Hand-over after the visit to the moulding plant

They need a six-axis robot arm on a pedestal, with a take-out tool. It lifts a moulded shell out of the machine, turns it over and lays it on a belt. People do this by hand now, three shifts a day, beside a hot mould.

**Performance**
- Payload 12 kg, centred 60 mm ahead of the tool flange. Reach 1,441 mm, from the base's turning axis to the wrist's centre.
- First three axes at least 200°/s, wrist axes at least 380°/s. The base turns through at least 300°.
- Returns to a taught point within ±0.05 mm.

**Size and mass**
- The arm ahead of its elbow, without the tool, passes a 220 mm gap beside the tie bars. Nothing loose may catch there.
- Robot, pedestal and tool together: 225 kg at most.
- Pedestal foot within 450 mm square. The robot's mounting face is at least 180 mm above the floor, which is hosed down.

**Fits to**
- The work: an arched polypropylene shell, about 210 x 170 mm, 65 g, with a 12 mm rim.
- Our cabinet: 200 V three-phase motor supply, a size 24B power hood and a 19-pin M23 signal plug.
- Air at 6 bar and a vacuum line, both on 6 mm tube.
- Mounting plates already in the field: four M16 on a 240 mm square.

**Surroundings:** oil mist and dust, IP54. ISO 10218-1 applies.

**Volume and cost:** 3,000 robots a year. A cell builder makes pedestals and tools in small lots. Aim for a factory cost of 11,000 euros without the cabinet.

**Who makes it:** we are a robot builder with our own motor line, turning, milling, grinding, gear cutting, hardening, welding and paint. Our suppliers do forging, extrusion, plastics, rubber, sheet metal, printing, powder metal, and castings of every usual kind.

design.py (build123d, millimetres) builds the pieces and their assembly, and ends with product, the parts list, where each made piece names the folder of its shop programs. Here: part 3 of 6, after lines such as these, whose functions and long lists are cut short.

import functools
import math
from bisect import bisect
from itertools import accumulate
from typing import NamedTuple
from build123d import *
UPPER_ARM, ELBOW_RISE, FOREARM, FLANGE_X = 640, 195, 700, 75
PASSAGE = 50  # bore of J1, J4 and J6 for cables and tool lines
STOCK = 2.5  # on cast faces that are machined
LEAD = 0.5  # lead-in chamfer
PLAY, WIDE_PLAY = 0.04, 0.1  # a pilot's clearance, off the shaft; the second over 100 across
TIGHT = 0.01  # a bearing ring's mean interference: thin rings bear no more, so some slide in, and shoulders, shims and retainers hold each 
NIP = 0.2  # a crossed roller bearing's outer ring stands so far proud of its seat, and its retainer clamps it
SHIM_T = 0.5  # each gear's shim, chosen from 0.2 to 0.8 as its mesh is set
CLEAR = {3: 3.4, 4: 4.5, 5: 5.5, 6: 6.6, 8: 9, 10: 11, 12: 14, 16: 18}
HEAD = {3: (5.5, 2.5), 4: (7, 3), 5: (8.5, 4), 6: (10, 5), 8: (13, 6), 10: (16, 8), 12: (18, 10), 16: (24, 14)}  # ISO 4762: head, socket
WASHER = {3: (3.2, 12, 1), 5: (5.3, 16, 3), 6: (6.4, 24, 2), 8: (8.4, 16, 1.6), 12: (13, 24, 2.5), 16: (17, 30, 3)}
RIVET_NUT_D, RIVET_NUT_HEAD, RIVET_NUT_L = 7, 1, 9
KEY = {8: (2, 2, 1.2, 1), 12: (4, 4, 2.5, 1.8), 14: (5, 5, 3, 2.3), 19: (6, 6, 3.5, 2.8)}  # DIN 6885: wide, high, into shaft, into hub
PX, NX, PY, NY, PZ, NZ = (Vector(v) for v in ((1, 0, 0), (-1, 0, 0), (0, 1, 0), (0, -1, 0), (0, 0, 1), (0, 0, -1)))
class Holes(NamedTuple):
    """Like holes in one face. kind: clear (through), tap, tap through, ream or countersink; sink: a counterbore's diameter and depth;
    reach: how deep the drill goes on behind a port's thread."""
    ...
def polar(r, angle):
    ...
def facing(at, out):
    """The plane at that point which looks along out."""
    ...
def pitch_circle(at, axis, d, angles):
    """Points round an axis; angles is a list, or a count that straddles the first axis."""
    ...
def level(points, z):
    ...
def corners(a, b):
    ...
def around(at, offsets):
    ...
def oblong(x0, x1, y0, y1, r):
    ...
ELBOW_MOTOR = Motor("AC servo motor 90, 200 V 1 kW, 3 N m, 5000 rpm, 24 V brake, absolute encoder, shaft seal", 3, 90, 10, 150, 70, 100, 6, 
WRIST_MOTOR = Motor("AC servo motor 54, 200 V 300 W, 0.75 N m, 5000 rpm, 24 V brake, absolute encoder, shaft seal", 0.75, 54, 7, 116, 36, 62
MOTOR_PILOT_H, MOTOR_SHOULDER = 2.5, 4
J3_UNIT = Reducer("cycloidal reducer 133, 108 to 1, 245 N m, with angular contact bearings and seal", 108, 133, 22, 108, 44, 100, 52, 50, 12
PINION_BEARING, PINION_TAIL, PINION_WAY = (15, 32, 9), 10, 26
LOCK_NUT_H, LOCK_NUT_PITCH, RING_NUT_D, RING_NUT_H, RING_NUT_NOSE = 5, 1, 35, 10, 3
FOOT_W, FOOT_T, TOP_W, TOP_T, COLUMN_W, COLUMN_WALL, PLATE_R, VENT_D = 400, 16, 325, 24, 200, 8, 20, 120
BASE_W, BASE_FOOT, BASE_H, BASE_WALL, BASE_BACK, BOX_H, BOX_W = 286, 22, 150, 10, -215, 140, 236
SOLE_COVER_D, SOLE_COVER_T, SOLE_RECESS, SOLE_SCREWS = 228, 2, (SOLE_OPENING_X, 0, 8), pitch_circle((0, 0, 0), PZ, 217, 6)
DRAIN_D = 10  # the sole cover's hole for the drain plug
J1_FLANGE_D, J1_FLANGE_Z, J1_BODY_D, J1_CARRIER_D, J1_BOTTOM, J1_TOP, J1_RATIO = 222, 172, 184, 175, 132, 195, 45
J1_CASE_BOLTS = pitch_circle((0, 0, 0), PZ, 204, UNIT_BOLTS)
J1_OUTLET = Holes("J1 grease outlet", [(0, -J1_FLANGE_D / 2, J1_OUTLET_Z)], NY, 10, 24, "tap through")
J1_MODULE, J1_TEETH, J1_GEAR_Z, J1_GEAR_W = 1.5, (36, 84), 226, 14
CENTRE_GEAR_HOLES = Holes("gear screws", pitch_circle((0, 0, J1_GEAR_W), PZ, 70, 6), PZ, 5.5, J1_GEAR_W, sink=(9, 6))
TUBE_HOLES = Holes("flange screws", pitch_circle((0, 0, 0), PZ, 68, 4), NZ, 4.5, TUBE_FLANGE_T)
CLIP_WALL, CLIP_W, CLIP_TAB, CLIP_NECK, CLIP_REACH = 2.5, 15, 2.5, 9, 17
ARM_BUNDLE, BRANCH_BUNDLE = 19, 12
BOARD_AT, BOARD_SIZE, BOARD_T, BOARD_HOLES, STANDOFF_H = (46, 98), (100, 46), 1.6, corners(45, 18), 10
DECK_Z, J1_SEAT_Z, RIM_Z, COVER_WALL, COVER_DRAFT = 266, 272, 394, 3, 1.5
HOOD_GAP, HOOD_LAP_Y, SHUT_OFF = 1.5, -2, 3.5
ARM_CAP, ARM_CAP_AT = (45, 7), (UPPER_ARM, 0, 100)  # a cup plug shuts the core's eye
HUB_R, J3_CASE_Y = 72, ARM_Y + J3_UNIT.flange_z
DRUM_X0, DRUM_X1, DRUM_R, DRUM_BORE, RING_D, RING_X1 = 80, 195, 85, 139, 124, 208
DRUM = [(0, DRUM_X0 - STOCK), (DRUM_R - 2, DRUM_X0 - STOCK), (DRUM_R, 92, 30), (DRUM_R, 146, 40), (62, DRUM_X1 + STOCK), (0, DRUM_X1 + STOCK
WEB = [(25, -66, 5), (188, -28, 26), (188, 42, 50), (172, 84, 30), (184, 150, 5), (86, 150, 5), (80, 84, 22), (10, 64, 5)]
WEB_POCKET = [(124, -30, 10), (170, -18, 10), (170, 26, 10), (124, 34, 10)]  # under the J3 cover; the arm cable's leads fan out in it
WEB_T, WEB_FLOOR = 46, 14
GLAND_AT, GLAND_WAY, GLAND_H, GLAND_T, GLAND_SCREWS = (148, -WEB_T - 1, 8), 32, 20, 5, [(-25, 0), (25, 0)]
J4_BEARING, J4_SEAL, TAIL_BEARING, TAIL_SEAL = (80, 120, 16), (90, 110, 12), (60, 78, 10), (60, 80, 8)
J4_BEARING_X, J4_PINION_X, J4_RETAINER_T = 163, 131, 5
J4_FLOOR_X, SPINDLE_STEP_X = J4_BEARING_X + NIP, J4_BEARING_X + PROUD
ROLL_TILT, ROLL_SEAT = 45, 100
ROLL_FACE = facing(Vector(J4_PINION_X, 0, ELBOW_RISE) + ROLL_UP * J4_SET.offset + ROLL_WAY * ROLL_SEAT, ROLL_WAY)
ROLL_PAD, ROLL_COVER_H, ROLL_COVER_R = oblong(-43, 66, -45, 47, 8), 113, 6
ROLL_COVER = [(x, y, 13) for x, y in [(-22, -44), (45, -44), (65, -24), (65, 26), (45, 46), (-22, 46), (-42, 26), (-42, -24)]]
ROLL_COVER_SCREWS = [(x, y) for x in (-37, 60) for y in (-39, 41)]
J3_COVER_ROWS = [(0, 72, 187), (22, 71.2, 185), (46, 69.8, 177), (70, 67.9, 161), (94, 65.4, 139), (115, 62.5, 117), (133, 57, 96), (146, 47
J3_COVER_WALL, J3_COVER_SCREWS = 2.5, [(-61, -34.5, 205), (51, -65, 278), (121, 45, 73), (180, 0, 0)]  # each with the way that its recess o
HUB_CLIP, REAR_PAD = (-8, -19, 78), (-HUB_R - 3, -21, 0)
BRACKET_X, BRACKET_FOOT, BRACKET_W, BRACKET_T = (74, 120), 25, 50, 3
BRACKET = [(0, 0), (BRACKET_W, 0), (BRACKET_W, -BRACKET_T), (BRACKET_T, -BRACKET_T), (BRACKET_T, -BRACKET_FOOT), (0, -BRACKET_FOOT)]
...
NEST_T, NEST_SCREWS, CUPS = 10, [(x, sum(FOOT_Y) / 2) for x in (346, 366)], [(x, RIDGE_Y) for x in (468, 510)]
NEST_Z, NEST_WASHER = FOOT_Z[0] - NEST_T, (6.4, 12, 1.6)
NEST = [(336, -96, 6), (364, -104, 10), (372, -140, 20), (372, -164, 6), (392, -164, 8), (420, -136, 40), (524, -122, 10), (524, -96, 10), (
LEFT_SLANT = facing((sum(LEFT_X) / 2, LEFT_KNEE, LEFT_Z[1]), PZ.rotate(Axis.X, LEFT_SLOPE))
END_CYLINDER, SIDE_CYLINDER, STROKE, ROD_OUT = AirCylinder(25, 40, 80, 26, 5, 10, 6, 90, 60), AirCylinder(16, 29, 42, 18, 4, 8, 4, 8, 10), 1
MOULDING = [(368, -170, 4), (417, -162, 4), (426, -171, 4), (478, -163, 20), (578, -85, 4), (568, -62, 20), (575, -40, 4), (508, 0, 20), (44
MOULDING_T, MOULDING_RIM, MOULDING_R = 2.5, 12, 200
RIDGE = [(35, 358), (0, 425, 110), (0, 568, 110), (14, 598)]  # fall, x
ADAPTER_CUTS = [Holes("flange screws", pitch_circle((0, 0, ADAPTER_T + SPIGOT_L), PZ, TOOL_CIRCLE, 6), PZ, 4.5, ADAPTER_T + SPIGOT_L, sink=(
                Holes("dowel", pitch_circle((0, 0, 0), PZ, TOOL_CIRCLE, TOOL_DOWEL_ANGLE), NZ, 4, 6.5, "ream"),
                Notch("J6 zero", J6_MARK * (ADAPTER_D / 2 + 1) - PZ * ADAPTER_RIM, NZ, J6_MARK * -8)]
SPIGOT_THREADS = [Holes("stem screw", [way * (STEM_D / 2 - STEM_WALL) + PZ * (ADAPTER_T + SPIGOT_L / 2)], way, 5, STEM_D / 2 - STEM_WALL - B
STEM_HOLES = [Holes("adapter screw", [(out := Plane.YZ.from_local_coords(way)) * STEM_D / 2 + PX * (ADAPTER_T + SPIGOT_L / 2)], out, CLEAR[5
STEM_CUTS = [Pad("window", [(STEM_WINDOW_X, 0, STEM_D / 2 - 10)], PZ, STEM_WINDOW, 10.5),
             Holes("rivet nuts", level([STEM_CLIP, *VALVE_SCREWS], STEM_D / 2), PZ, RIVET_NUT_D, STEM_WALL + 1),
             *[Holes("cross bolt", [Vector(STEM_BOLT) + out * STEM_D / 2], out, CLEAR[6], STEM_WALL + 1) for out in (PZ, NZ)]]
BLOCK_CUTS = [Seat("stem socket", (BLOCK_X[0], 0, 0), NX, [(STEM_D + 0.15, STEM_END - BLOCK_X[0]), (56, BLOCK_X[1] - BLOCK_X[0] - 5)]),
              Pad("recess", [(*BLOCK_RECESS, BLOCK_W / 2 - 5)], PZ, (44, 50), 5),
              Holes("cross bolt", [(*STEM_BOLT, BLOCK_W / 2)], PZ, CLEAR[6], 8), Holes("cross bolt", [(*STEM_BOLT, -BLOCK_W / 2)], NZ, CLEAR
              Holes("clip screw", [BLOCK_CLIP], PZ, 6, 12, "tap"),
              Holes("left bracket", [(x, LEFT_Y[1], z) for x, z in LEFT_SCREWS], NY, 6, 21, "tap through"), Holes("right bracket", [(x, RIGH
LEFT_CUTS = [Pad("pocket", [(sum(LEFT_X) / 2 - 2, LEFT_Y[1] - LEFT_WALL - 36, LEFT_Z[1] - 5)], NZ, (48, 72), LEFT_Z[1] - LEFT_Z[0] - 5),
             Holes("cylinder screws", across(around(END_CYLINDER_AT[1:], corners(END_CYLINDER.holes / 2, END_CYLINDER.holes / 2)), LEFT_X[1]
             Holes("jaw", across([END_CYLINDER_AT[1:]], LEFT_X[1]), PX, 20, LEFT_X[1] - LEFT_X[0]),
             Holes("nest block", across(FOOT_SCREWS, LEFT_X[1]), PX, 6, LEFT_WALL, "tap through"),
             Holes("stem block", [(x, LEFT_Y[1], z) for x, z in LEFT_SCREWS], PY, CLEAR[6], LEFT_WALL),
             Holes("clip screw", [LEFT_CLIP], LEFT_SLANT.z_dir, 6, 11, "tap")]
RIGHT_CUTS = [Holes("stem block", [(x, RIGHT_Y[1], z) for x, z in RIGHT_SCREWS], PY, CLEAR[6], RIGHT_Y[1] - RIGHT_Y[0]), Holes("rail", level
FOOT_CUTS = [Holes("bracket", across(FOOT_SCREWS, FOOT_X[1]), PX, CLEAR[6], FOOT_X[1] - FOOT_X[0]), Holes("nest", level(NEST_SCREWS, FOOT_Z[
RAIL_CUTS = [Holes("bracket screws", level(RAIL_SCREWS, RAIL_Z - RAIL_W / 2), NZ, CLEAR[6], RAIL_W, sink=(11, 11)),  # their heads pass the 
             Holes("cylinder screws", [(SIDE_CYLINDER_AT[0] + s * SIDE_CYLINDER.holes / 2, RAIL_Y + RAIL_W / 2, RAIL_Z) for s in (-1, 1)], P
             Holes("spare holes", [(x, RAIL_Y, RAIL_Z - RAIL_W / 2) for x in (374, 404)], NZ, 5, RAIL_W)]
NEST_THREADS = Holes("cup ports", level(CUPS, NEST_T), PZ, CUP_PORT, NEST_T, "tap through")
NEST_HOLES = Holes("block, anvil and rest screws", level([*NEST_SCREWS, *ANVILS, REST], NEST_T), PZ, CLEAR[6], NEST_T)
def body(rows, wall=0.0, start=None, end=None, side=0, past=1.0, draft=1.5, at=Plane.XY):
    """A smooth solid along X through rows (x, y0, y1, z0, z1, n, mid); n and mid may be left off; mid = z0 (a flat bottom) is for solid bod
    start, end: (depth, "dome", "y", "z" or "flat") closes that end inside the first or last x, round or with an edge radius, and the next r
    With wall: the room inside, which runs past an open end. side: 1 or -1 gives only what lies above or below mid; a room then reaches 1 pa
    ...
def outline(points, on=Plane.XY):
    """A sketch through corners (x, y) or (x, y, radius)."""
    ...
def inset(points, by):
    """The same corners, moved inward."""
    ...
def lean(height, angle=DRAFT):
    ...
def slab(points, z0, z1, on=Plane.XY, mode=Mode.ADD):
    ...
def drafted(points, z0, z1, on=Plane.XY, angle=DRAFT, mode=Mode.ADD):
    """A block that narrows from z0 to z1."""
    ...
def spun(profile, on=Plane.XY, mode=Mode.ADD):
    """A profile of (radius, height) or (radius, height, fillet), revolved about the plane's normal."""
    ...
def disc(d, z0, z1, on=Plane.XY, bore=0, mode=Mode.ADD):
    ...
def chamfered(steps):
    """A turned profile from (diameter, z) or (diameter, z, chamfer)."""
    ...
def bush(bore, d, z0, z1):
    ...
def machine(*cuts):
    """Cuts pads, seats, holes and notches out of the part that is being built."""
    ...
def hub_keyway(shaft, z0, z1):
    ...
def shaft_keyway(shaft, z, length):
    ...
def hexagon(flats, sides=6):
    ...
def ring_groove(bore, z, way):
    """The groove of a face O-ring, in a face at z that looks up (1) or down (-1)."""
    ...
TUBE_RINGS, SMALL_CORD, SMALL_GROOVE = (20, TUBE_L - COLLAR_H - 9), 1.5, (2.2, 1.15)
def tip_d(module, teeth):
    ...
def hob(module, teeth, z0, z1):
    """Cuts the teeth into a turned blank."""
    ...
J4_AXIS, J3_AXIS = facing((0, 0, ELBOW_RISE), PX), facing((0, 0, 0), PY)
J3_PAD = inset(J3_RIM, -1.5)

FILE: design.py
@functools.cache
def elbow_casting():
    with BuildPart() as elbow:
        drafted(WEB, 0, WEB_T, Plane.XZ, 3)
        fillet(elbow.edges().group_by(Axis.Y)[0], 2.5)
        spun(DRUM, J4_AXIS)
        fillet(elbow.edges(Select.NEW), 3)
        spun([(0, J3_CASE_Y - STOCK), (HUB_R - 4, J3_CASE_Y - STOCK), (HUB_R - 0.5, J3_CASE_Y + 8, 10), (HUB_R + 1, 0), (0, 0)], J3_AXIS)
        fillet(elbow.edges(Select.NEW), 6)
        drafted(J3_PAD, 0, 20, Plane.XZ, 8)
        drafted(J3_PAD, 0, -STOCK, Plane.XZ)
        drafted(WEB_POCKET, -STOCK, WEB_T - WEB_FLOOR, Plane.XZ, 4, Mode.SUBTRACT)
        drafted(oblong(-33, 33, -22, 22, 16), -2, STOCK, facing(GLAND_AT, NY), 8)
        loft([outline(oblong(-40, 26, -43, 43, 14), ROLL_FACE.offset(-ROLL_SEAT + 4)), outline(oblong(-42, 52, -44, 45, 12), ROLL_FACE.offset(-24)),
              outline(ROLL_PAD, ROLL_FACE.offset(-14)), outline(ROLL_PAD, ROLL_FACE.offset(STOCK))], ruled=True)  # J4 pinion case
        drafted([(*polar(r, a), 3) for r, a in ((77, 3), (102, 3), (106, 25), (102, 47), (77, 47), (81, 25))], WEB_T - 4, WEB_T + 14, Plane.XZ)  # lug for the J3 buffer
        fillet(elbow.edges(Select.NEW), 3)
        drafted(oblong(HUB_CLIP[0] - 11, HUB_CLIP[0] + 11, 56, HUB_CLIP[2] + 3, 2), 0, 36, Plane.XZ)  # seat for the top clip
        drafted(oblong(REAR_PAD[0] - 3, -58, -33, 33, 2), 0, 36, Plane.XZ)
        disc(J3_UNIT.body_d - 2 * STOCK, J3_CASE_Y - 5, J3_CASE_Y + 34 - STOCK, J3_AXIS, mode=Mode.SUBTRACT)
        disc(ELBOW_MOTOR.pilot - 2 * STOCK, -30, 10, J3_AXIS, mode=Mode.SUBTRACT)
        disc(DRUM_BORE - 2 * STOCK, DRUM_X0 - 5, J4_BEARING_X - STOCK, J4_AXIS, mode=Mode.SUBTRACT)
        disc(105, 150, DRUM_X1 + 10, J4_AXIS, mode=Mode.SUBTRACT)
    return elbow.part


def make_outlet_bracket():
    with BuildPart() as bracket:
        slab(BRACKET, *BRACKET_X, Plane.YZ)
        machine(*BRACKET_CUTS)
    return bracket.part


def make_hose_stay():
    with BuildPart() as stay:
        with BuildSketch():
            add(outline(STAY))
            for places, d in ((STAY_THREADS.at, CLEAR[5]), ([STAY_CLIP], CLEAR[6]), ([REAR_PAD], 16)):  # the last leaves the grease plug free
                with Locations([tuple(p)[1:] for p in places]):
                    Circle(d / 2, mode=Mode.SUBTRACT)
        extrude(amount=STAY_T)
    return stay.part


def make_elbow_housing():
    with BuildPart() as elbow:
        add(elbow_casting())
        machine(*ELBOW_CUTS)
    return elbow.part


J3_COVER_HOLES = Holes("screws", [(x, -z, 0) for x, z, _ in J3_COVER_SCREWS], NZ, CLEAR[4], COVER_WALL)


def screw_recess(on, r, high, wall):
    """A flute down a cover's side to a screw's seat, open toward the plane's x; with a wall, what it takes from the room inside."""
    drafted(oblong(-r - wall, 30, -r - wall, r + wall, r + wall - 0.2), -2 if wall else COVER_WALL, high, on, -COVER_DRAFT, Mode.SUBTRACT)


@functools.cache
def j3_cover_body(wall=0):
    shares = [1 - wall / max(sizes) for sizes in zip(*J3_COVER_ROWS)]
    rows = [[size * share for size, share in zip(row, shares)] for row in J3_COVER_ROWS]
    with BuildPart() as cup:
        loft([outline(drop(half, nose), Plane.XY.offset(z)) for z, half, nose in rows])
        for at, (*_, way) in zip(J3_COVER_HOLES.at, J3_COVER_SCREWS):
            screw_recess(Plane(at, x_dir=polar(1, -way)), 4.5, J3_COVER_ROWS[-1][0], wall)
            if wall:
                fillet([edge for edge in cup.edges(Select.NEW) if edge.center().Z > 1], wall / 2)
    return cup.part


@functools.cache
def j4_cover_body(wall=0):
    with BuildPart() as cup:
        loft([outline(inset(ROLL_COVER, wall + by), Plane.XY.offset(z)) for by, z in ((0, -bool(wall)), (0.6, 24), (1.6, 47 - wall / 3), (3, 48.5 - wall / 3), (6, ROLL_COVER_H - wall))], ruled=True)
        fillet(cup.edges().group_by(Axis.Z)[-1], ROLL_COVER_R - wall)
        if not wall:
            drafted(ROLL_PAD, 0, COVER_WALL)
    return cup.part


def arch(by=0, foot=0):
    r = ARCH_W / 2 + by
    return [(-r - lean(ARCH_H - foot, 5), foot), (r + lean(ARCH_H - foot, 5), foot), (r - lean(r, 5), ARCH_H + r, r - 1), (lean(r, 5) - r, ARCH_H + r, r - 1)]


def arch_plane(at, out):
    return Plane(at, x_dir=PZ.cross(out), z_dir=out)


def cable_arches(planes):
    with BuildPart() as arches:
        for plane in planes:
            slab(arch(foot=-1), -6, 6, plane)
    return arches.part


NOSE_KNEE, NOSE_TIP = (Vector(corner[:2]) for corner in inset(J3_RIM, 2)[1:3])
NOSE_EDGE = (NOSE_TIP - NOSE_KNEE).normalized()
J3_ARCH_PLANES, J4_ARCH_PLANE = [arch_plane(NOSE_KNEE + NOSE_EDGE * along, NOSE_EDGE.cross(PZ)) for _, along in J3_ARCHES.values()], arch_plane((30, 45, 0), PY)


def make_j3_motor_cover():
    with BuildPart() as cover:
        add(j3_cover_body())
        add(j3_cover_body(J3_COVER_WALL), mode=Mode.SUBTRACT)
        add(cable_arches(J3_ARCH_PLANES), mode=Mode.SUBTRACT)
        machine(J3_COVER_HOLES)
    return cover.part


def make_j4_motor_cover():
    with BuildPart() as cover:
        add(j4_cover_body())
        add(j4_cover_body(COVER_WALL - 0.5), mode=Mode.SUBTRACT)
        add(cable_arches([J4_ARCH_PLANE]), mode=Mode.SUBTRACT)
        machine(Holes("screws", level(ROLL_COVER_SCREWS, 0), NZ, CLEAR[4], COVER_WALL))
    return cover.part


TAIL_X = DRUM_X0 - REAR_COVER_T
TAIL_JOURNAL, J4_JOURNAL, J5_JOURNAL, J6_JOURNAL = (size[0] + TIGHT for size in (TAIL_BEARING, J4_BEARING, J5_BEARING, J6_BEARING))
TAIL_SEAT, CROSS_SEAT = TAIL_BEARING[1] - TIGHT, CROSS_BEARING[1] - TIGHT
CIRCLIP_X, CIRCLIP_GROOVE = TAIL_X + 21, (2.2, 57)  # DIN 471, 60 x 2
SPINDLE_PROFILE = chamfered([(PASSAGE, TAIL_X - 2, 2), (TAIL_JOURNAL, TAIL_X - 2, 1.5), (TAIL_JOURNAL, SPINDLE_STEP_X), (J4_JOURNAL, SPINDLE_STEP_X, LEAD), (J4_JOURNAL, J4_BEARING_X + J4_BEARING[2]),
                             (J4_SEAL[0], J4_BEARING_X + J4_BEARING[2], 1), (J4_SEAL[0], DRUM_X1 + 1),
                             (RING_D, DRUM_X1 + 1, LEAD), (RING_D, RING_X1, LEAD), (SPINDLE_PILOT - PLAY, RING_X1), (SPINDLE_PILOT - PLAY, RING_X1 + 3, LEAD), (PASSAGE, RING_X1 + 3, 2)])
J4_RETAINER_PROFILE = chamfered([(106, 0, LEAD), (137, 0, LEAD), (137, J4_RETAINER_T, LEAD), (106, J4_RETAINER_T, LEAD)])
REAR_COVER_PROFILE = chamfered([(80, 0, LEAD), (166, 0, 1), (166, REAR_COVER_T), (DRUM_BORE - WIDE_PLAY, REAR_COVER_T), (DRUM_BORE - WIDE_PLAY, REAR_COVER_T + 7, 1), (92, REAR_COVER_T + 7), (92, 21, 1), (TAIL_SEAT, 21, LEAD), (TAIL_SEAT, 11), (73, 11), (73, 8), (80, 8)])
REAR_RING_Z = REAR_COVER_T + 3.5


def make_j4_spindle():
    with BuildPart() as spindle:
        spun(SPINDLE_PROFILE)
        disc(TAIL_JOURNAL + 1, CIRCLIP_X, CIRCLIP_X + CIRCLIP_GROOVE[0], bore=CIRCLIP_GROOVE[1], mode=Mode.SUBTRACT)
        machine(*SPINDLE_CUTS)
    return spindle.part


def ring_shim(bore, outside, screws):
    """Lies under the whole back of a ring gear, so that its screws pull on solid metal."""
    with BuildPart() as shim:
        with BuildSketch():
            Circle(outside / 2)
            Circle(bore / 2 + 0.2, mode=Mode.SUBTRACT)
            with Locations(level(screws, 0)):
                Circle(3, mode=Mode.SUBTRACT)
        extrude(amount=SHIM_T)
    return shim.part


def make_j4_ring_shim():
    return ring_shim(TAIL_BEARING[0], J4_SHIM_D, SPINDLE_CUTS[1].at)


def make_j4_retainer():
    with BuildPart() as retainer:
        spun(J4_RETAINER_PROFILE)
        machine(J4_RETAINER_HOLES)
    return retainer.part

def make_j4_rear_cover():
    with BuildPart() as cover:
        spun(REAR_COVER_PROFILE)
        disc(DRUM_BORE + 1, REAR_RING_Z - SMALL_GROOVE[0] / 2, REAR_RING_Z + SMALL_GROOVE[0] / 2, bore=DRUM_BORE - 2 * SMALL_GROOVE[1], mode=Mode.SUBTRACT)
        machine(REAR_COVER_HOLES, HOSE_THREADS)
    return cover.part


# ---------------------------------------------------------------- forearm
def nose_cut(back):
    (x0, z0), (x1, z1) = FORE_NOSE
    slab([(x0 - back, z0), (x1 - back, z1), (x1 + 10, z1), (x1 + 10, z0)], -80, 80, Plane.XZ, Mode.SUBTRACT)


def trough(x, half, narrow, depth, over):
    """The forearm's section: round on one side, with walls that lean in toward the cover and end so far over its seam."""
    top = SEAM_Z + (x - FORE_WALL_X) * lean(1, SEAM_SLOPE) + over
    a, b, c, d = Vector(x, half, 0), Vector(x, narrow, top), Vector(x, -narrow, top), Vector(x, -half, 0)
    return Face(Wire([Edge.make_line(a, b), Edge.make_line(b, c), Edge.make_line(c, d), Edge.make_three_point_arc(d, (x, 0, -depth), a)]))


@functools.cache
def forearm_casting():
    with BuildPart() as forearm:
        loft([trough(*row, STOCK) for row in FORE_ROWS], ruled=True)
        slab(FORE_WALL, FORE_WALL_X, FORE_X1 + STOCK, Plane.YZ)
        nose_cut(0)
        with BuildPart(mode=Mode.SUBTRACT):
            loft([trough(*row, 2 * STOCK) for row in FORE_ROOM_ROWS], ruled=True)
            nose_cut(10)
            for y, z in WRIST_BOLTS_IN:
                slab(oblong(y - 9 + 8 * math.copysign(1, y) - 8, y + 9 + 8 * math.copysign(1, y) + 8, -10, z + 7, 5), FORE_WALL_X - 10, FORE_X1, Plane.YZ, Mode.SUBTRACT)
            disc(FORE_TUBE_D + 10, NOSE_BOSS_X, FORE_X1, Plane.YZ, mode=Mode.SUBTRACT)
        disc(PASSAGE - 1, FORE_X0 - 5, FORE_X1 + 5, Plane.YZ, mode=Mode.SUBTRACT)
        slab(oblong(-FORE_ROOM, FORE_ROOM, 29.5, 88, 4), FORE_WALL_X - 2, FORE_X1 + 5, Plane.YZ, Mode.SUBTRACT)  # window for the motors
    return forearm.part


def make_forearm():
    with BuildPart() as forearm:
        add(forearm_casting())
        machine(*FORE_CUTS)
    return forearm.part


COVER_SEAT, FORE_COVER_WALL = SEAM.offset(GASKET_T), 2.5
COVER_END = COVER_SEAT.location.inverse() * Plane.YZ.offset(FORE_WALL_X - COVER_GAP).location


@functools.cache
def fore_cover_body(wall=0):
    """The cover's outside with its screw recesses, or with a wall the room in it; both run on past its open end."""
    with BuildPart() as shell:
        add(body([(x, -w, w, -20, z, 2.5, 0) for x, w, z in FORE_COVER_ROWS], wall, start=(FORE_COVER_NOSE, "dome"), side=1, draft=SHUT_OFF))
        if not wall:
            drafted(FORE_COVER_RIM, 0, COVER_WALL, angle=COVER_DRAFT)
        for x, y in FORE_COVER_SCREWS[:-2]:
            screw_recess(Plane((x, y, 0), x_dir=PY * y), 3.9, 60, 0.8 * wall)
    return shell.part


def make_forearm_cover():
    with BuildPart() as cover:
        add(fore_cover_body())
        add(fore_cover_body(FORE_COVER_WALL), mode=Mode.SUBTRACT)
        split(bisect_by=Plane(COVER_END), keep=Keep.BOTTOM)
        machine(Holes("screws", level(FORE_COVER_SCREWS, 0), NZ, CLEAR[4], COVER_WALL))
    return cover.part


def make_forearm_gasket():
    rim = [(min(x, 0), y, *r) for x, y, *r in FORE_COVER_RIM]
    with BuildPart() as gasket:
        with BuildSketch():
            add(outline(inset(rim, 0.5)))
            add(outline([(max(x, FORE_COVER_ROWS[0][0] - 8), y, *r) for x, y, *r in inset(FORE_COVER_RIM, 9)]), mode=Mode.SUBTRACT)
            with Locations(FORE_COVER_SCREWS):
                Circle(CLEAR[4] / 2, mode=Mode.SUBTRACT)
        extrude(amount=GASKET_T)
    return gasket.part


def make_forearm_end_seal():
    """An arch of closed-cell sponge, stuck on the forearm's front wall; the cover's open end sinks into it by two fifths."""
    with BuildPart() as seal:
        with BuildSketch():
            add(outline(inset(FORE_WALL, 0.5)))
            add(outline(oblong(-70, 70, 0, SEAM_Z + GASKET_T + 0.2, 0)), mode=Mode.SUBTRACT)
            add(outline([(-FORE_ROOM, SEAM_Z), (FORE_ROOM, SEAM_Z), (FORE_ROOM, 90, 10), (20, 108, 20), (-20, 108, 20), (-FORE_ROOM, 90, 10)]), mode=Mode.SUBTRACT)
        extrude(amount=END_SEAL_T)
    return seal.part


def make_forearm_tube():
    with BuildPart() as tube:
        disc(FORE_TUBE_D, *FORE_TUBE_X, Plane.YZ, PASSAGE)
        machine(*FORE_TUBE_CUTS)
    return tube.part


GUIDE_PROFILE = [(GUIDE_BORE / 2, 0, 3), *chamfered([(0, 0), (PASSAGE - GUIDE_PLAY, 0, 1), (PASSAGE - GUIDE_PLAY, GUIDE_W, 1), (0, GUIDE_W)])[1:-1], (GUIDE_BORE / 2, GUIDE_W, 3)]


def make_line_guide():
    """Keeps the tool's lines on J4's axis, clear of the grommet; they slide and twist in it. For thicker lines it is taken out."""
    with BuildPart() as guide:
        spun(GUIDE_PROFILE)
        machine(GUIDE_THREAD)
    return guide.part


# ---------------------------------------------------------------- wrist
def make_motor_plate():
    with BuildPart() as plate:
        slab(WRIST_FLANGE, FORE_X1, WRIST_X0, Plane.YZ)
        machine(*PLATE_CUTS)
    return plate.part


@functools.cache
def wrist_casting():
    with BuildPart() as wrist:
        add(body(NECK_ROWS))
        slab(WRIST_FLANGE, WRIST_X0 - STOCK, WRIST_X0 + WRIST_FLANGE_T, Plane.YZ)
        spun([(0, BOSS_Z0 - STOCK), (BOSS_R - 3, BOSS_Z0 - STOCK), (BOSS_R, BOSS_MID, 60), (LID_R, BOSS_Z1 + STOCK), (0, BOSS_Z1 + STOCK)], Plane.XY.rotated((0, 0, 30)))
        spun([(0, 40), (33, 40), (33, J5_FACE_Z + STOCK), (GEAR_CASE_D / 2 - STOCK, J5_FACE_Z + STOCK), (GEAR_CASE_D / 2 - STOCK, 110), (0, 110)], mode=Mode.SUBTRACT)
    return wrist.part


def make_wrist_housing():
    with BuildPart() as wrist:
        add(wrist_casting())
        machine(*WRIST_CUTS)
    return wrist.part


LID_Z = BOSS_Z1 + GASKET_T


def lid_plan(by, z):
    """The wrist cover's drop-shaped outline, drawn in by so much."""
    r, small, tail = LID_R - by, 24 - by, LID_TAIL + 24
    a = 90 + math.degrees(math.asin((r - small) / -tail))
    big = [Vector(*polar(r, t), z) for t in (-a, 0, a)]
    tip = [Vector(*polar(small, t), z) + (tail, 0, 0) for t in (a, 180, -a)]
    return Face(Wire([Edge.make_three_point_arc(*big), Edge.make_line(big[2], tip[0]), Edge.make_three_point_arc(*tip), Edge.make_line(tip[2], big[0])]))


@functools.cache
def wrist_cover_body(wall=0):
    with BuildPart() as lid:
        loft([lid_plan(8, -1 if wall else LID_RIM_T), lid_plan(17 + wall / 2, LID_H - wall)])
        fillet(lid.edges().group_by(Axis.Z)[-1], 8 - wall)
        if wall:
            spun([(0, LID_H - 7), (8, LID_H - 7), (9, LID_H), (0, LID_H)], Plane((*LID_PLUG, 0)), Mode.SUBTRACT)
        else:
            loft([lid_plan(0, 0), lid_plan(0.2, LID_RIM_T)])
    return lid.part


LID_CUTS = [Holes("screws", level(LID_SCREWS, LID_RIM_T), PZ, CLEAR[3], LID_RIM_T), Holes("grease", [(*LID_PLUG, LID_H)], PZ, 10, 7, "tap through")]


def make_wrist_cover():
    with BuildPart() as cover:
        add(wrist_cover_body())
        add(wrist_cover_body(LID_RIM_T), mode=Mode.SUBTRACT)
        machine(*LID_CUTS)
    return cover.part


def make_wrist_gasket():
    with BuildPart() as gasket:
        with BuildSketch():
            add(lid_plan(-0.5, 0))
            Circle(45.5, mode=Mode.SUBTRACT)
            with Locations((LID_PLUG[0] + 14, 0)):
                SlotOverall(44, 14, mode=Mode.SUBTRACT)
            with Locations(LID_SCREWS):
                Circle(CLEAR[3] / 2, mode=Mode.SUBTRACT)
        extrude(amount=GASKET_T)
    return gasket.part


WRIST_PINION_D, WRIST_GEAR_D = (tip_d(WRIST_MODULE, teeth) for teeth in WRIST_TEETH)
WRIST_PINION_Z = (PLATE_T + 1.5, WRIST_MOTOR.reach + 0.5)
WRIST_PINION_PROFILE = chamfered([(8, MOTOR_SHOULDER, 0.3), (14, MOTOR_SHOULDER, LEAD), (14, WRIST_PINION_Z[0]), (WRIST_PINION_D, WRIST_PINION_Z[0]), (WRIST_PINION_D, WRIST_PINION_Z[1]), (8, WRIST_PINION_Z[1])])
SHAFT_KEY_Z, SHAFT_JOURNAL = SHAFT_SHOULDER + 7.5, SHAFT_BEARING[0] + K5
DRIVE_SHAFT_PROFILE = chamfered([(0, -5), (SHAFT_JOURNAL, -5, LEAD), (SHAFT_JOURNAL, 0), (10, 0), (10, 2), (WRIST_GEAR_D, 2), (WRIST_GEAR_D, 2 + WRIST_GEAR_W), (15, 2 + WRIST_GEAR_W), (15, SHAFT_SHOULDER, LEAD), (8, SHAFT_SHOULDER), (8, SHAFT_SHOULDER + 15, LEAD), (0, SHAFT_SHOULDER + 15)])
HUB_LAND, HUB_LAND_D = (TILT_Z - 2 + CROSS_BEARING[2], HUB_TOP - CROSS_BEARING[2]), CROSS_BEARING[1] - 3
J5_HUB_PROFILE = chamfered([(CROSS_SEAT, TILT_Z - 2, LEAD), (HUB_PILOT - PLAY, TILT_Z - 2, LEAD), (HUB_PILOT - PLAY, TILT_Z), (J5_SEAL[0], TILT_Z, 0.3), (J5_SEAL[0], J5_BEARING_Z, 0.8), (J5_JOURNAL, J5_BEARING_Z), (J5_JOURNAL, HUB_STEP_Z, LEAD),
                            (HUB_NECK - PLAY, HUB_STEP_Z), (HUB_NECK - PLAY, HUB_TOP, LEAD), (CROSS_SEAT, HUB_TOP, LEAD), (CROSS_SEAT, HUB_LAND[1]), (HUB_LAND_D, HUB_LAND[1]), (HUB_LAND_D, HUB_LAND[0]), (CROSS_SEAT, HUB_LAND[0])])
J5_RETAINER_PROFILE = chamfered([(70, 0, 0.3), (91.6, 0, 0.3), (91.6, J5_RETAINER_T), (70, J5_RETAINER_T, 0.3)])
CROSS_JOURNAL = CROSS_BEARING[0] + K5
CROSS_SHAFT_PROFILE = chamfered([(0, CROSS_Z0), (16, CROSS_Z0, LEAD), (16, CROSS_Z0 + 2), (BEVEL_SEAT, CROSS_Z0 + 2), (BEVEL_SEAT, BEVEL_SEAT_Z), (CROSS_JOURNAL, BEVEL_SEAT_Z), (CROSS_JOURNAL, CROSS_Z1, LEAD), (0, CROSS_Z1)])
CROSS_THREAD = Holes("end screw", [(0, 0, CROSS_Z1)], PZ, 5, 12, "tap")
FLANGE_PROFILE = chamfered([(PASSAGE, BEVEL_BACK + 3), (54, BEVEL_BACK + 3), (54, BEVEL_BACK + SHIM_T, 0.3), (J6_JOURNAL, BEVEL_BACK + SHIM_T, LEAD), (J6_JOURNAL, J6_BEARING_X + J6_BEARING[2]), (J6_SEAL[0], J6_BEARING_X + J6_BEARING[2], 0.3), (J6_SEAL[0], FLANGE_X, 0.8), (PASSAGE, FLANGE_X, 1)])
J6_SPACER_PROFILE = bush(70.2, 76, BEVEL_BACK, J6_BEARING_X - SHIM_T)
CROSS_SPACER_PROFILE = bush(12.1, 15.5, *HUB_LAND)
SLEEVE_PROFILE = bush(27, SLEEVE_ROOM - 0.2, SLEEVE_DEPTH, PAIR_DEPTH)
LINER_SEAT, LINER_COLLAR_X = NOSE_D + 0.07, NOSE_X1 + 2
LINER_PROFILE = [(PASSAGE / 2, 1, 2), *chamfered([(PASSAGE, 1), (LINER_SEAT, 1, 0.3), (LINER_SEAT, NOSE_X1), (58, NOSE_X1), (58, LINER_COLLAR_X), (NOSE_D, LINER_COLLAR_X), (NOSE_D, LINER_X1, 1), (PASSAGE, LINER_X1, LEAD)])[1:]]
J6_CAP_X1 = TILT_X1 + J6_CAP_T
J6_CAP_PROFILE = chamfered([(TILT_BORE, J6_BEARING_X + J6_BEARING[2]), (86 - PLAY, J6_BEARING_X + J6_BEARING[2], LEAD), (86 - PLAY, TILT_X1 + NIP), (2 * TILT_R, TILT_X1 + NIP, 0.3), (2 * TILT_R, J6_CAP_X1, LEAD), (86, J6_CAP_X1, LEAD), (86, J6_CAP_X1 - J6_SEAL[2]), (TILT_BORE, J6_CAP_X1 - J6_SEAL[2])])


def make_wrist_pinion():
    with BuildPart() as pinion:
        spun(WRIST_PINION_PROFILE)
        hob(WRIST_MODULE, WRIST_TEETH[0], *WRIST_PINION_Z)
        hub_keyway(8, 0, WRIST_PINION_Z[1])
    return pinion.part


def make_wrist_drive_shaft():
    with BuildPart() as shaft:
        spun(DRIVE_SHAFT_PROFILE)
        hob(WRIST_MODULE, WRIST_TEETH[1], 2, 2 + WRIST_GEAR_W)
        shaft_keyway(8, SHAFT_KEY_Z, 10)
    return shaft.part


def make_j5_hub():
    with BuildPart() as hub:
        spun(J5_HUB_PROFILE)
        machine(*HUB_CUTS)
    return hub.part


def make_j5_ring_shim():
    return ring_shim(HUB_NECK, J5_SHIM_D, HUB_BOLTS)


def make_j5_retainer():
    with BuildPart() as retainer:
        spun(J5_RETAINER_PROFILE)
        machine(J5_RETAINER_HOLES)
    return retainer.part


def make_j6_cross_shaft():
    with BuildPart() as shaft:
        spun(CROSS_SHAFT_PROFILE)
        for z in CROSS_KEYS:
            shaft_keyway(12, z, CROSS_KEY_L)
        machine(CROSS_THREAD)
    return shaft.part


def make_cross_spacer():
    """Stands between the cross bearings' inner rings, as long as the hub's land, so that the end screw loads no ball."""
    with BuildPart() as spacer:
        spun(CROSS_SPACER_PROFILE)
    return spacer.part


def make_pinion_sleeve():
    """Leads the ring nut's force to a pinion's bearings; it grows with the housing as the wrist warms."""
    with BuildPart() as sleeve:
        spun(SLEEVE_PROFILE)
    return sleeve.part


def make_wrist_liner():
    """The rounded mouth of the hollow wrist. It stands still in the tilting body, and the bevel wheel's seal runs on it."""
    with BuildPart() as liner:
        spun(LINER_PROFILE)
    return liner.part


@functools.cache
def tilt_casting():
    with BuildPart() as tilt:
        spun([(0, TILT_X0), (TILT_R - 10, TILT_X0, 6), (TILT_R, 16, 16), (TILT_R, TILT_X1 + STOCK), (0, TILT_X1 + STOCK)], Plane.YZ)
        spun([(0, 26), (37, 26, 4), (35, TILT_Z + STOCK), (0, TILT_Z + STOCK)])
        fillet(tilt.edges(Select.NEW), 6)
        disc(TILT_BORE - 2 * STOCK, NOSE_X1 + STOCK, 70, Plane.YZ, mode=Mode.SUBTRACT)
        disc(PASSAGE + 1, -5, 20, Plane.YZ, mode=Mode.SUBTRACT)
    return tilt.part


def make_tilting_body():
    with BuildPart() as tilt:
        add(tilt_casting())
        machine(*TILT_CUTS)
    return tilt.part


def make_tool_flange():
    with BuildPart() as flange:
        spun(FLANGE_PROFILE)
        machine(*FLANGE_CUTS)
    return flange.part


def make_j6_spacer():
    with BuildPart() as spacer:
        spun(J6_SPACER_PROFILE)
    return spacer.part


def make_j6_cap():
    with BuildPart() as cap:
        spun(J6_CAP_PROFILE)
        machine(J6_CAP_HOLES, J6_CAP_MARK)
    return cap.part


# ---------------------------------------------------------------- tool
SPIGOT_D = STEM_D - 2 * STEM_WALL - WIDE_PLAY
ADAPTER_PROFILE = chamfered([(BUSH_D, 0, 1), (J6_SEAL[0] + PLAY, 0), (J6_SEAL[0] + PLAY, -ADAPTER_RIM, 0.3), (ADAPTER_D, -ADAPTER_RIM, LEAD), (ADAPTER_D, ADAPTER_T, 2), (SPIGOT_D, ADAPTER_T),
                             (SPIGOT_D, ADAPTER_T + SPIGOT_L, 1), (BUSH_D, ADAPTER_T + SPIGOT_L, 1)])
RAIL_SIDE = [(15, -14), (15, 14), (14, 15), (3, 15), (3, 12.5), (9, 12.5), (9, 9), (4, 4.5), (-4, 4.5), (-9, 9), (-9, 12.5), (-3, 12.5), (-3, 15), (-14, 15)]  # a T slot above and below
RAIL = around((RAIL_Y, RAIL_Z), [(s * y, s * z) for s in (1, -1) for y, z in RAIL_SIDE])


def make_tool_adapter():
    with BuildPart() as adapter:
        spun(ADAPTER_PROFILE)
        machine(*ADAPTER_CUTS, *SPIGOT_THREADS)
    return adapter.part


def make_adapter_bush():
    """Soft rubber, slit to its hole and squeezed into the adapter: it grips the tool's lines on J6's axis."""
    with BuildPart() as grip:
        disc(BUSH_D + 2, 0, BUSH_T, bore=BRANCH_BUNDLE)
    return grip.part


def make_tool_stem():
    with BuildPart() as stem:
        disc(STEM_D, ADAPTER_T, STEM_END, Plane.YZ, STEM_D - 2 * STEM_WALL)
        machine(*STEM_CUTS, *STEM_HOLES)
    return stem.part


def make_stem_block():
    with BuildPart() as block:
        slab([(y, z, BLOCK_R) for y, z in corners(BLOCK_W / 2, BLOCK_W / 2)], *BLOCK_X, Plane.YZ)
        machine(*BLOCK_CUTS)
    return block.part


def make_cylinder_bracket():
    with BuildPart() as bracket:
        slab(oblong(*LEFT_X, *LEFT_Y, 0), *LEFT_Z)
        split(bisect_by=LEFT_SLANT, keep=Keep.BOTTOM)
        machine(*LEFT_CUTS)
    return bracket.part


def make_rail_bracket():
    with BuildPart() as bracket:
        slab(oblong(*RIGHT_X, *RIGHT_Y, 0), *RIGHT_Z)
        machine(*RIGHT_CUTS)
    return bracket.part


def make_nest_block():
    with BuildPart() as block:
        slab(oblong(*FOOT_X, *FOOT_Y, 0), *FOOT_Z)
        machine(*FOOT_CUTS)
    return block.part


def make_tool_rail():
    with BuildPart() as rail:
        slab(RAIL, *RAIL_X, Plane.YZ)
        machine(*RAIL_CUTS)
    return rail.part


def make_nest_plate():
    with BuildPart() as nest:
        slab(NEST, 0, NEST_T)
        machine(NEST_THREADS, NEST_HOLES)
    return nest.part


def pad_profile(c):
    shank = c.rod + 8
    return chamfered([(0, 0), (shank, 0, LEAD), (shank, c.pad - 6), (c.side, c.pad - 6, LEAD), (c.side, c.pad, LEAD), (0, c.pad)])


def pad_bore(c):
    return Holes("screw", [(0, 0, c.pad)], PZ, CLEAR[c.thread], c.pad, sink=(HEAD[c.thread][0] + 1, c.pad - c.pad_screw + 1.5 * c.thread + 1))


def jaw_pad(c):
    with BuildPart() as pad:
        spun(pad_profile(c))
        machine(pad_bore(c))
    return pad.part


def make_end_pad():
    return jaw_pad(END_CYLINDER)


def make_side_pad():
    return jaw_pad(SIDE_CYLINDER)


def barrel(under, mode):
    """All that lies so far under the moulding's back."""
    profile = [(0, RIDGE[0][1]), *[(MOULDING_R - under - fall, x, *r) for fall, x, *r in RIDGE], (0, RIDGE[-1][1])]
    spun(profile, facing((0, RIDGE_Y, RIDGE_Z - MOULDING_R), PX), mode)


def make_moulding():
    with BuildPart() as moulding:
        slab(MOULDING, NEST_Z, RIDGE_Z + 1)
        barrel(0, Mode.INTERSECT)
        barrel(MOULDING_RIM, Mode.SUBTRACT)
        with BuildPart(mode=Mode.SUBTRACT):
            extrude(offset(outline(MOULDING, Plane.XY.offset(NEST_Z)), -MOULDING_T, mode=Mode.PRIVATE), RIDGE_Z - NEST_Z, dir=PZ)
            barrel(MOULDING_T, Mode.INTERSECT)
    return moulding.part


# ---------------------------------------------------------------- standard parts
def make_cap_screw(d, length):
    head, socket = HEAD[d]
    with BuildPart() as screw:
        spun(chamfered([(0, -length), (d, -length, 0.4), (d, 0), (head, 0), (head, d, d / 10), (0, d)]))
        slab(hexagon(socket), 0.45 * d, d, mode=Mode.SUBTRACT)
    return screw.part


def make_countersunk_screw():
    with BuildPart() as screw:
        spun(chamfered([(0, -8), (3, -8, 0.4), (3, -1.7), (6.4, 0), (0, 0)]))
        slab(hexagon(2), -1.2, 0, mode=Mode.SUBTRACT)
    return screw.part


def spanner_slots(r0, r1, z0, z1):
    for turn in range(0, 360, 90):
        slab(oblong(r0, r1, -2, 2, 0), z0, z1, Plane.XY.rotated((0, 0, turn)), Mode.SUBTRACT)


def make_lock_nut():
    """Size KM 2; it bears on z = 0."""
    with BuildPart() as nut:
        spun(chamfered([(PINION_BEARING[0], -LOCK_NUT_H), (25, -LOCK_NUT_H, 0.3), (25, -1.2), (20, 0), (PINION_BEARING[0], 0)]))
        spanner_slots(10.5, 13, -LOCK_NUT_H, 0)
    return nut.part


def make_ring_nut():
    with BuildPart() as nut:
        spun(chamfered([(27, -RING_NUT_H), (RING_NUT_D, -RING_NUT_H, LEAD), (RING_NUT_D, -RING_NUT_NOSE, LEAD), (31.5, -RING_NUT_NOSE), (31.5, 0), (27, 0)]))
        spanner_slots(12, 18, -RING_NUT_H, 2 - RING_NUT_H)
    return nut.part


def make_washer(bore, outside, thick):
    with BuildPart() as washer:
        disc(outside, 0, thick, bore=bore)
    return washer.part


def make_nut(d):
    flats, high, over_ring = {5: (8, 4.7, 6.2), 6: (10, 5.2, 7)}[d]
    with BuildPart() as nut:
        slab(hexagon(flats), 0, high)
        disc(flats - 0.6, high, over_ring)
        disc(d, 0, over_ring, mode=Mode.SUBTRACT)
    return nut.part


def make_rivet_nut():  # drawn without the bulge that setting raises
    with BuildPart() as nut:
        spun(chamfered([(5, -RIVET_NUT_L), (RIVET_NUT_D, -RIVET_NUT_L, 0.4), (RIVET_NUT_D, 0), (10, 0), (10, RIVET_NUT_HEAD), (5, RIVET_NUT_HEAD)]))
    return nut.part

def make_anchor():
    """A floor anchor's nut, washer and stud, as far as the floor."""
    with BuildPart() as anchor:
        disc(12, -FOOT_T, 20)
        disc(WASHER[12][1], 0, WASHER[12][2])
        slab(hexagon(18), WASHER[12][2], 13)
    return anchor.part


def make_dowel(d=4, length=12):
    with BuildPart() as dowel:
        spun(chamfered([(0, 0), (d, 0, d / 10), (d, length, d / 10), (0, length)]))
    return dowel.part


def make_key(shaft, length):
    wide, high, deep, _ = KEY[shaft]
    with BuildPart() as key:
        slab(oblong(-wide / 2, wide / 2, -length / 2, length / 2, wide / 2), shaft / 2 - deep, shaft / 2 - deep + high, Plane.YZ)
    return key.part


def make_shim(bore, outside):
    with BuildPart() as shim:
        disc(outside - 0.1, 0, SHIM_T, bore=bore + 0.1)
    return shim.part


def make_circlip():
    groove = CIRCLIP_GROOVE[1]
    with BuildPart() as ring:
        disc(groove + 10, 0, 2, Plane((-0.8, 0, 0)))
        slab(oblong(groove / 2 - 4, groove / 2 + 7, -10, 10, 3), 0, 2)
        disc(groove, 0, 2, mode=Mode.SUBTRACT)
        slab(oblong(0, groove, -2, 2, 0), 0, 2, mode=Mode.SUBTRACT)
        machine(Holes("pliers", [(groove / 2 + 3.5, y, 2) for y in (-6, 6)], PZ, 2.5, 2))
    return ring.part


def make_o_ring(bore, cord):
    with BuildPart() as ring:
        Torus((bore + cord) / 2, cord / 2)
    return ring.part


def make_bearing_ring(size, outer):
    bore, outside, wide = size
    parting = bore + (outside - bore) * (0.32 if bore < 20 else 0.44)
    with BuildPart() as ring:
        spun(chamfered([(parting + 0.4, 0), (outside, 0, 0.3), (outside, wide, 0.3), (parting + 0.4, wide)] if outer else [(bore, 0, 0.3), (parting, 0), (parting, wide), (bore, wide, 0.3)]))
    return ring.part


def make_lip_seal(size):
    """The air side lies on z = 0."""
    bore, outside, wide = size
    section = [(0.9, 0), (1, 0.1), (1, 0.9), (0.9, 1), (0.74, 1), (0.72, 0.28), (0.36, 0.28), (0.36, 0.95), (0.22, 0.95), (0, 0.72), (0.2, 0.28), (0.22, 0)]
    with BuildPart() as seal:
        spun([((bore + a * (outside - bore)) / 2, b * wide) for a, b in section])
    return seal.part


PLUGS = {10: ("Grease plug", 7), 6: ("Wrist plug", 6)}  # by thread: the name and the length


def make_grease_plug(d):
    length = PLUGS[d][1]
    with BuildPart() as plug:
        spun(chamfered([(0, -length), (d, -length, 0.6), (d, 0, 0.4), (0, 0)]))
        slab(hexagon(d / 2), 3 - length, 0, mode=Mode.SUBTRACT)
    return plug.part


def make_eye_bolt():
    with BuildPart() as eye:
        spun(chamfered([(0, -17), (10, -17, 0.6), (10, 0), (25, 0), (25, 4), (14, 9), (0, 9)]))
        with Locations(Plane((0, 0, 23), z_dir=PY, x_dir=PX)):
            Torus(17.5, 5)
    return eye.part


def make_buffer(stop):
    """It is stretched onto its pin's tip."""
    bore, top = stop.neck - 0.4, stop.free - 1
    with BuildPart() as buffer:
        spun(chamfered([(bore, top - stop.buffer_h, LEAD), (stop.buffer_d, top - stop.buffer_h, 1), (stop.buffer_d, top, 1), (bore, top)]))
    return buffer.part


def make_arm_cap():  # drawn as driven in; free, its rim is 0.3 larger
    d, high = ARM_CAP[0] + 0.08, ARM_CAP[1]
    with BuildPart() as cap:
        spun([(0, 0), (d / 2, 0, 2), (d / 2, high), (d / 2 - 1, high), (d / 2 - 1, 1, 1), (0, 1)])
    return cap.part


def make_drain_plug():
    """From the sole cover's inner face: water leaves by the sides, and the closed end keeps splashes back."""
    r = DRAIN_D / 2
    with BuildPart() as plug:
        spun([(r - 2, -1), (r + 1, -1), (r + 1, 0), (r, 0), (r, SOLE_COVER_T), (r + 3, SOLE_COVER_T), (r + 3, 6.5), (0, 6.5), (0, 5), (r - 2, 5)])
        slab(oblong(-r - 4, r + 4, -2, 2, 0), 3.5, 5, mode=Mode.SUBTRACT)  # outlets
        slab(oblong(-r - 2, r + 2, -1, 1, 0), -1, 0, mode=Mode.SUBTRACT)  # lets the last water in
    return plug.part


def clip_centre(d):
    return Vector(-max(d / 2 + CLIP_NECK, CLIP_REACH), 0, d / 2 + CLIP_WALL)


def make_clip(d):
    with BuildPart() as clip:
        slab(oblong(clip_centre(d).X - 2, 7.5, -CLIP_W / 2, CLIP_W / 2, 0), 0, CLIP_TAB)
        disc(d + 2 * CLIP_WALL - 0.2, -CLIP_W / 2, CLIP_W / 2, facing(clip_centre(d), PY))
        disc(d + 0.1, -CLIP_W, CLIP_W, facing(clip_centre(d), PY), mode=Mode.SUBTRACT)
        disc(6.4, 0, CLIP_TAB, mode=Mode.SUBTRACT)
    return clip.part


def make_grommet():
    """As it sits in the forearm tube, from the tube's axis; its slanted sleeve lets the bundle twist along J4."""
    sleeve = facing((0, 0, FORE_TUBE_D / 2 - 1), GROMMET_WAY)
    with BuildPart() as grommet:
        disc(GROMMET_D + 6, 0, FORE_TUBE_D)
        disc(FORE_TUBE_D + 5, -GROMMET_D, GROMMET_D, Plane.YZ, PASSAGE - 4, Mode.INTERSECT)
        disc(MOTOR_BUNDLE + 4, -12, 12, sleeve)
        disc(MOTOR_BUNDLE, -30, 30, sleeve, mode=Mode.SUBTRACT)
        with BuildPart(mode=Mode.SUBTRACT):
            disc(FORE_TUBE_D, -GROMMET_D, GROMMET_D, Plane.YZ, PASSAGE)
            disc(GROMMET_D, 0, FORE_TUBE_D, mode=Mode.SUBTRACT)
    return grommet.part


def make_rim_grommet(d):
    """It stands on y = 0, and the cover's wall slides into its groove."""
    with BuildPart() as grommet:
        slab(arch(0.2), -ARCH_GROOVE / 2, ARCH_GROOVE / 2)
        for s in (-1, 1):
            slab(arch(ARCH_LIP), s * ARCH_GROOVE / 2, s * (ARCH_GROOVE / 2 + ARCH_LIP))
        disc(d, -ARCH_W, ARCH_W, Plane((0, ARCH_H, 0)), mode=Mode.SUBTRACT)
    return grommet.part


def make_cable_gland():  # its two halves are drawn as one
    with BuildPart() as gland:
        slab(oblong(-32, 32, -21, 21, 16), 0, GLAND_T)
        spun(chamfered([(0, GLAND_T), (ARM_BUNDLE + 7, GLAND_T), (ARM_BUNDLE + 7, GLAND_H, 1.5), (0, GLAND_H)]))
        disc(ARM_BUNDLE, 0, GLAND_H, mode=Mode.SUBTRACT)
        machine(Holes("screws", level(GLAND_SCREWS, 0), NZ, CLEAR[5], GLAND_T))
    return gland.part


def make_guide_hose():
    """The loop behind J4 in which the tool's lines twist, with the flange that holds it on the rear cover."""
    start = facing(HOSE_FLANGE, PX)
    with BuildPart() as hose:
        with BuildSketch(start):
            Circle(HOSE_D / 2)
            Circle(HOSE_BORE / 2, mode=Mode.SUBTRACT)
        sweep(path=HOSE_LINE)
        slab(oblong(-19, 19, -60, 60, 16), 0, 3, start)
        disc(HOSE_BORE + 1, 0, 3, start, mode=Mode.SUBTRACT)
        for at in HOSE_SCREWS:
            disc(12, 3, TAIL_X - start.origin.X, foot := facing(start.from_local_coords(at), PX))
            disc(CLEAR[4], 0, 10, foot, mode=Mode.SUBTRACT)
    return hose.part


def make_standoff():
    with BuildPart() as standoff:
        slab(hexagon(5.5), 0, STANDOFF_H)
        disc(3, -4, 0)
        disc(3, STANDOFF_H - 6, STANDOFF_H, mode=Mode.SUBTRACT)
    return standoff.part


# ---------------------------------------------------------------- servo motors: the flange on z = 0, the shaft toward +z
def motor_bearing(m):
    return m.shaft + 4, m.pilot * 0.55 + 4, m.flange - 1


def motor_sockets(m):
    """The mouths of the power and the encoder socket, and the way that their plugs come out."""
    if m is WRIST_MOTOR:
        return [(Vector(x, 0, -m.length), NZ) for x in (-7, 8)]
    return [(Vector(m.side * 0.56 + 7, s * (m.side * 0.06 + 7), -0.83 * m.length + m.side * 0.4 - 24), PZ) for s in (1, -1)]


def make_motor_case(m):
    with BuildPart() as case:
        slab(corners(m.side / 2, m.side / 2), -m.flange, 0)
        disc(m.circle + 2 * m.screw + 2, -m.flange, 0, mode=Mode.INTERSECT)
        spun(chamfered([(0, 0), (m.pilot - PLAY, 0), (m.pilot - PLAY, MOTOR_PILOT_H, LEAD), (0, MOTOR_PILOT_H)]))
        slab(hexagon(m.side - 2, 8), -0.83 * m.length, -m.flange)
        for z0, z1 in ((-0.58 * m.length, -m.flange), (-m.length, -0.58 * m.length - m.flange)):
            disc(0.88 * m.side, z0, z1, mode=Mode.SUBTRACT)
        disc(motor_bearing(m)[1], -m.length, -1, mode=Mode.SUBTRACT)
        disc(m.shaft + 4.4, -1, MOTOR_PILOT_H, mode=Mode.SUBTRACT)
        machine(Holes("screws", pitch_circle((0, 0, 0), PZ, m.circle, 4), PZ, CLEAR[m.screw], m.flange))
        ring_groove(m.pilot + 5, 0, 1)
        if m is not WRIST_MOTOR:
            for (at, _), d in zip(motor_sockets(m), (0.06 * m.side + 15, 0.08 * m.side + 8)):  # angled sockets
                disc(d, -16, 0, Plane(at))
                slab(oblong(m.side / 2 - 1 - at.X, 0, -d / 2 + 1, d / 2 - 1, 0), -16, 0, Plane(at))
                slab(oblong(m.side / 2 - 3 - at.X, m.side / 2 - at.X, -d / 2 + 1, d / 2 - 1, 0), 0, 6, Plane(at))
    return case.part


def make_motor_stator(m):
    z0, z1, r = -0.58 * m.length + 1, -m.flange - 1, m.side / 2
    head = 0.16 * (z1 - z0)
    with BuildPart() as stator:
        spun([(0.52 * r, z0 + head), (0.56 * r, z0 + head), (0.56 * r, z0, 2), (0.8 * r, z0, 2), (0.8 * r, z0 + head), (0.88 * r, z0 + head),
              (0.88 * r, z1 - head), (0.8 * r, z1 - head), (0.8 * r, z1, 2), (0.56 * r, z1, 2), (0.56 * r, z1 - head), (0.52 * r, z1 - head)])
    return stator.part


def motor_key_z(m):
    return (MOTOR_SHOULDER + m.reach) / 2


def make_motor_rotor(m):
    journal, magnets = m.shaft + 4, 0.52 * m.side - 1.2
    with BuildPart() as rotor:
        spun(chamfered([(0, -0.92 * m.length), (6, -0.92 * m.length), (6, -0.82 * m.length), (journal, -0.82 * m.length), (journal, -0.5 * m.length), (magnets, -0.5 * m.length),
                        (magnets, -0.16 * m.length), (journal, -0.16 * m.length), (journal, MOTOR_SHOULDER), (m.shaft, MOTOR_SHOULDER), (m.shaft, m.reach, LEAD), (0, m.reach)]))
        shaft_keyway(m.shaft, motor_key_z(m), m.key)
        if m.draw:
            disc(m.draw, m.reach - 3 * m.draw, m.reach, mode=Mode.SUBTRACT)
    return rotor.part


def make_motor_bearing(m):
    bore, outside, wide = motor_bearing(m)
    with BuildPart() as bearing:
        spun(chamfered([(bore + 0.08, 0, 0.3), (outside, 0, 0.3), (outside, wide, 0.3), (bore + 0.08, wide, 0.3)]))
    return bearing.part


def make_motor_brake(m):
    z0, z1 = -0.83 * m.length, -0.58 * m.length - m.flange
    with BuildPart() as brake:
        disc(0.84 * m.side, z0, z1, bore=m.shaft + 5)
        disc(m.side, z1 - 0.3 * (z1 - z0), z1 - 0.15 * (z1 - z0), bore=0.66 * m.side, mode=Mode.SUBTRACT)  # round the friction disc
    return brake.part


def make_motor_encoder(m):
    with BuildPart() as encoder:
        disc(0.36 * m.side, -0.93 * m.length, -0.83 * m.length, bore=7)
        disc(0.48 * m.side, -0.93 * m.length - BOARD_T, -0.93 * m.length)
    return encoder.part


def make_motor_cap(m):
    z0, z1 = -0.83 * m.length, -0.89 * m.length
    with BuildPart() as cap:
        loft([outline(hexagon(share * (m.side - 2), 8), Plane.XY.offset(z)) for share, z in ((1, z0), (0.98, z1 + 2), (0.92, z1), (0.72, z1 - 0.5), (0.66, -m.length + 2), (0.6, -m.length))], ruled=True)
        disc(0.52 * m.side, -m.length + 4, z0, mode=Mode.SUBTRACT)
        disc(0.84 * m.side, z1 + 2.5, z0, mode=Mode.SUBTRACT)
    return cap.part


# ---------------------------------------------------------------- reducers and lapped gear sets
def make_j1_reducer_case():
    with BuildPart() as case:
        spun(chamfered([(J1_CARRIER_D + 0.1, BASE_H - 14), (J1_BODY_D - WIDE_PLAY, BASE_H - 14, 1), (J1_BODY_D - WIDE_PLAY, BASE_H), (J1_FLANGE_D, BASE_H, 1), (J1_FLANGE_D, J1_FLANGE_Z, 1), (188, J1_FLANGE_Z), (188, J1_TOP - 2, 1), (J1_CARRIER_D + 0.1, J1_TOP - 2)]))
        machine(Holes("case bolts", level(J1_CASE_BOLTS, J1_FLANGE_Z), PZ, 9, J1_FLANGE_Z - BASE_H, sink=(14, 6)), J1_OUTLET)
    return case.part


J1_TUBE_THREADS = Holes("tube screws", level(TUBE_HOLES.at, J1_BOTTOM), NZ, 4, 10, "tap")
J1_INPUT_THREADS = Holes("gear screws", level(CENTRE_GEAR_HOLES.at, J1_GEAR_Z), PZ, 5, 10, "tap")
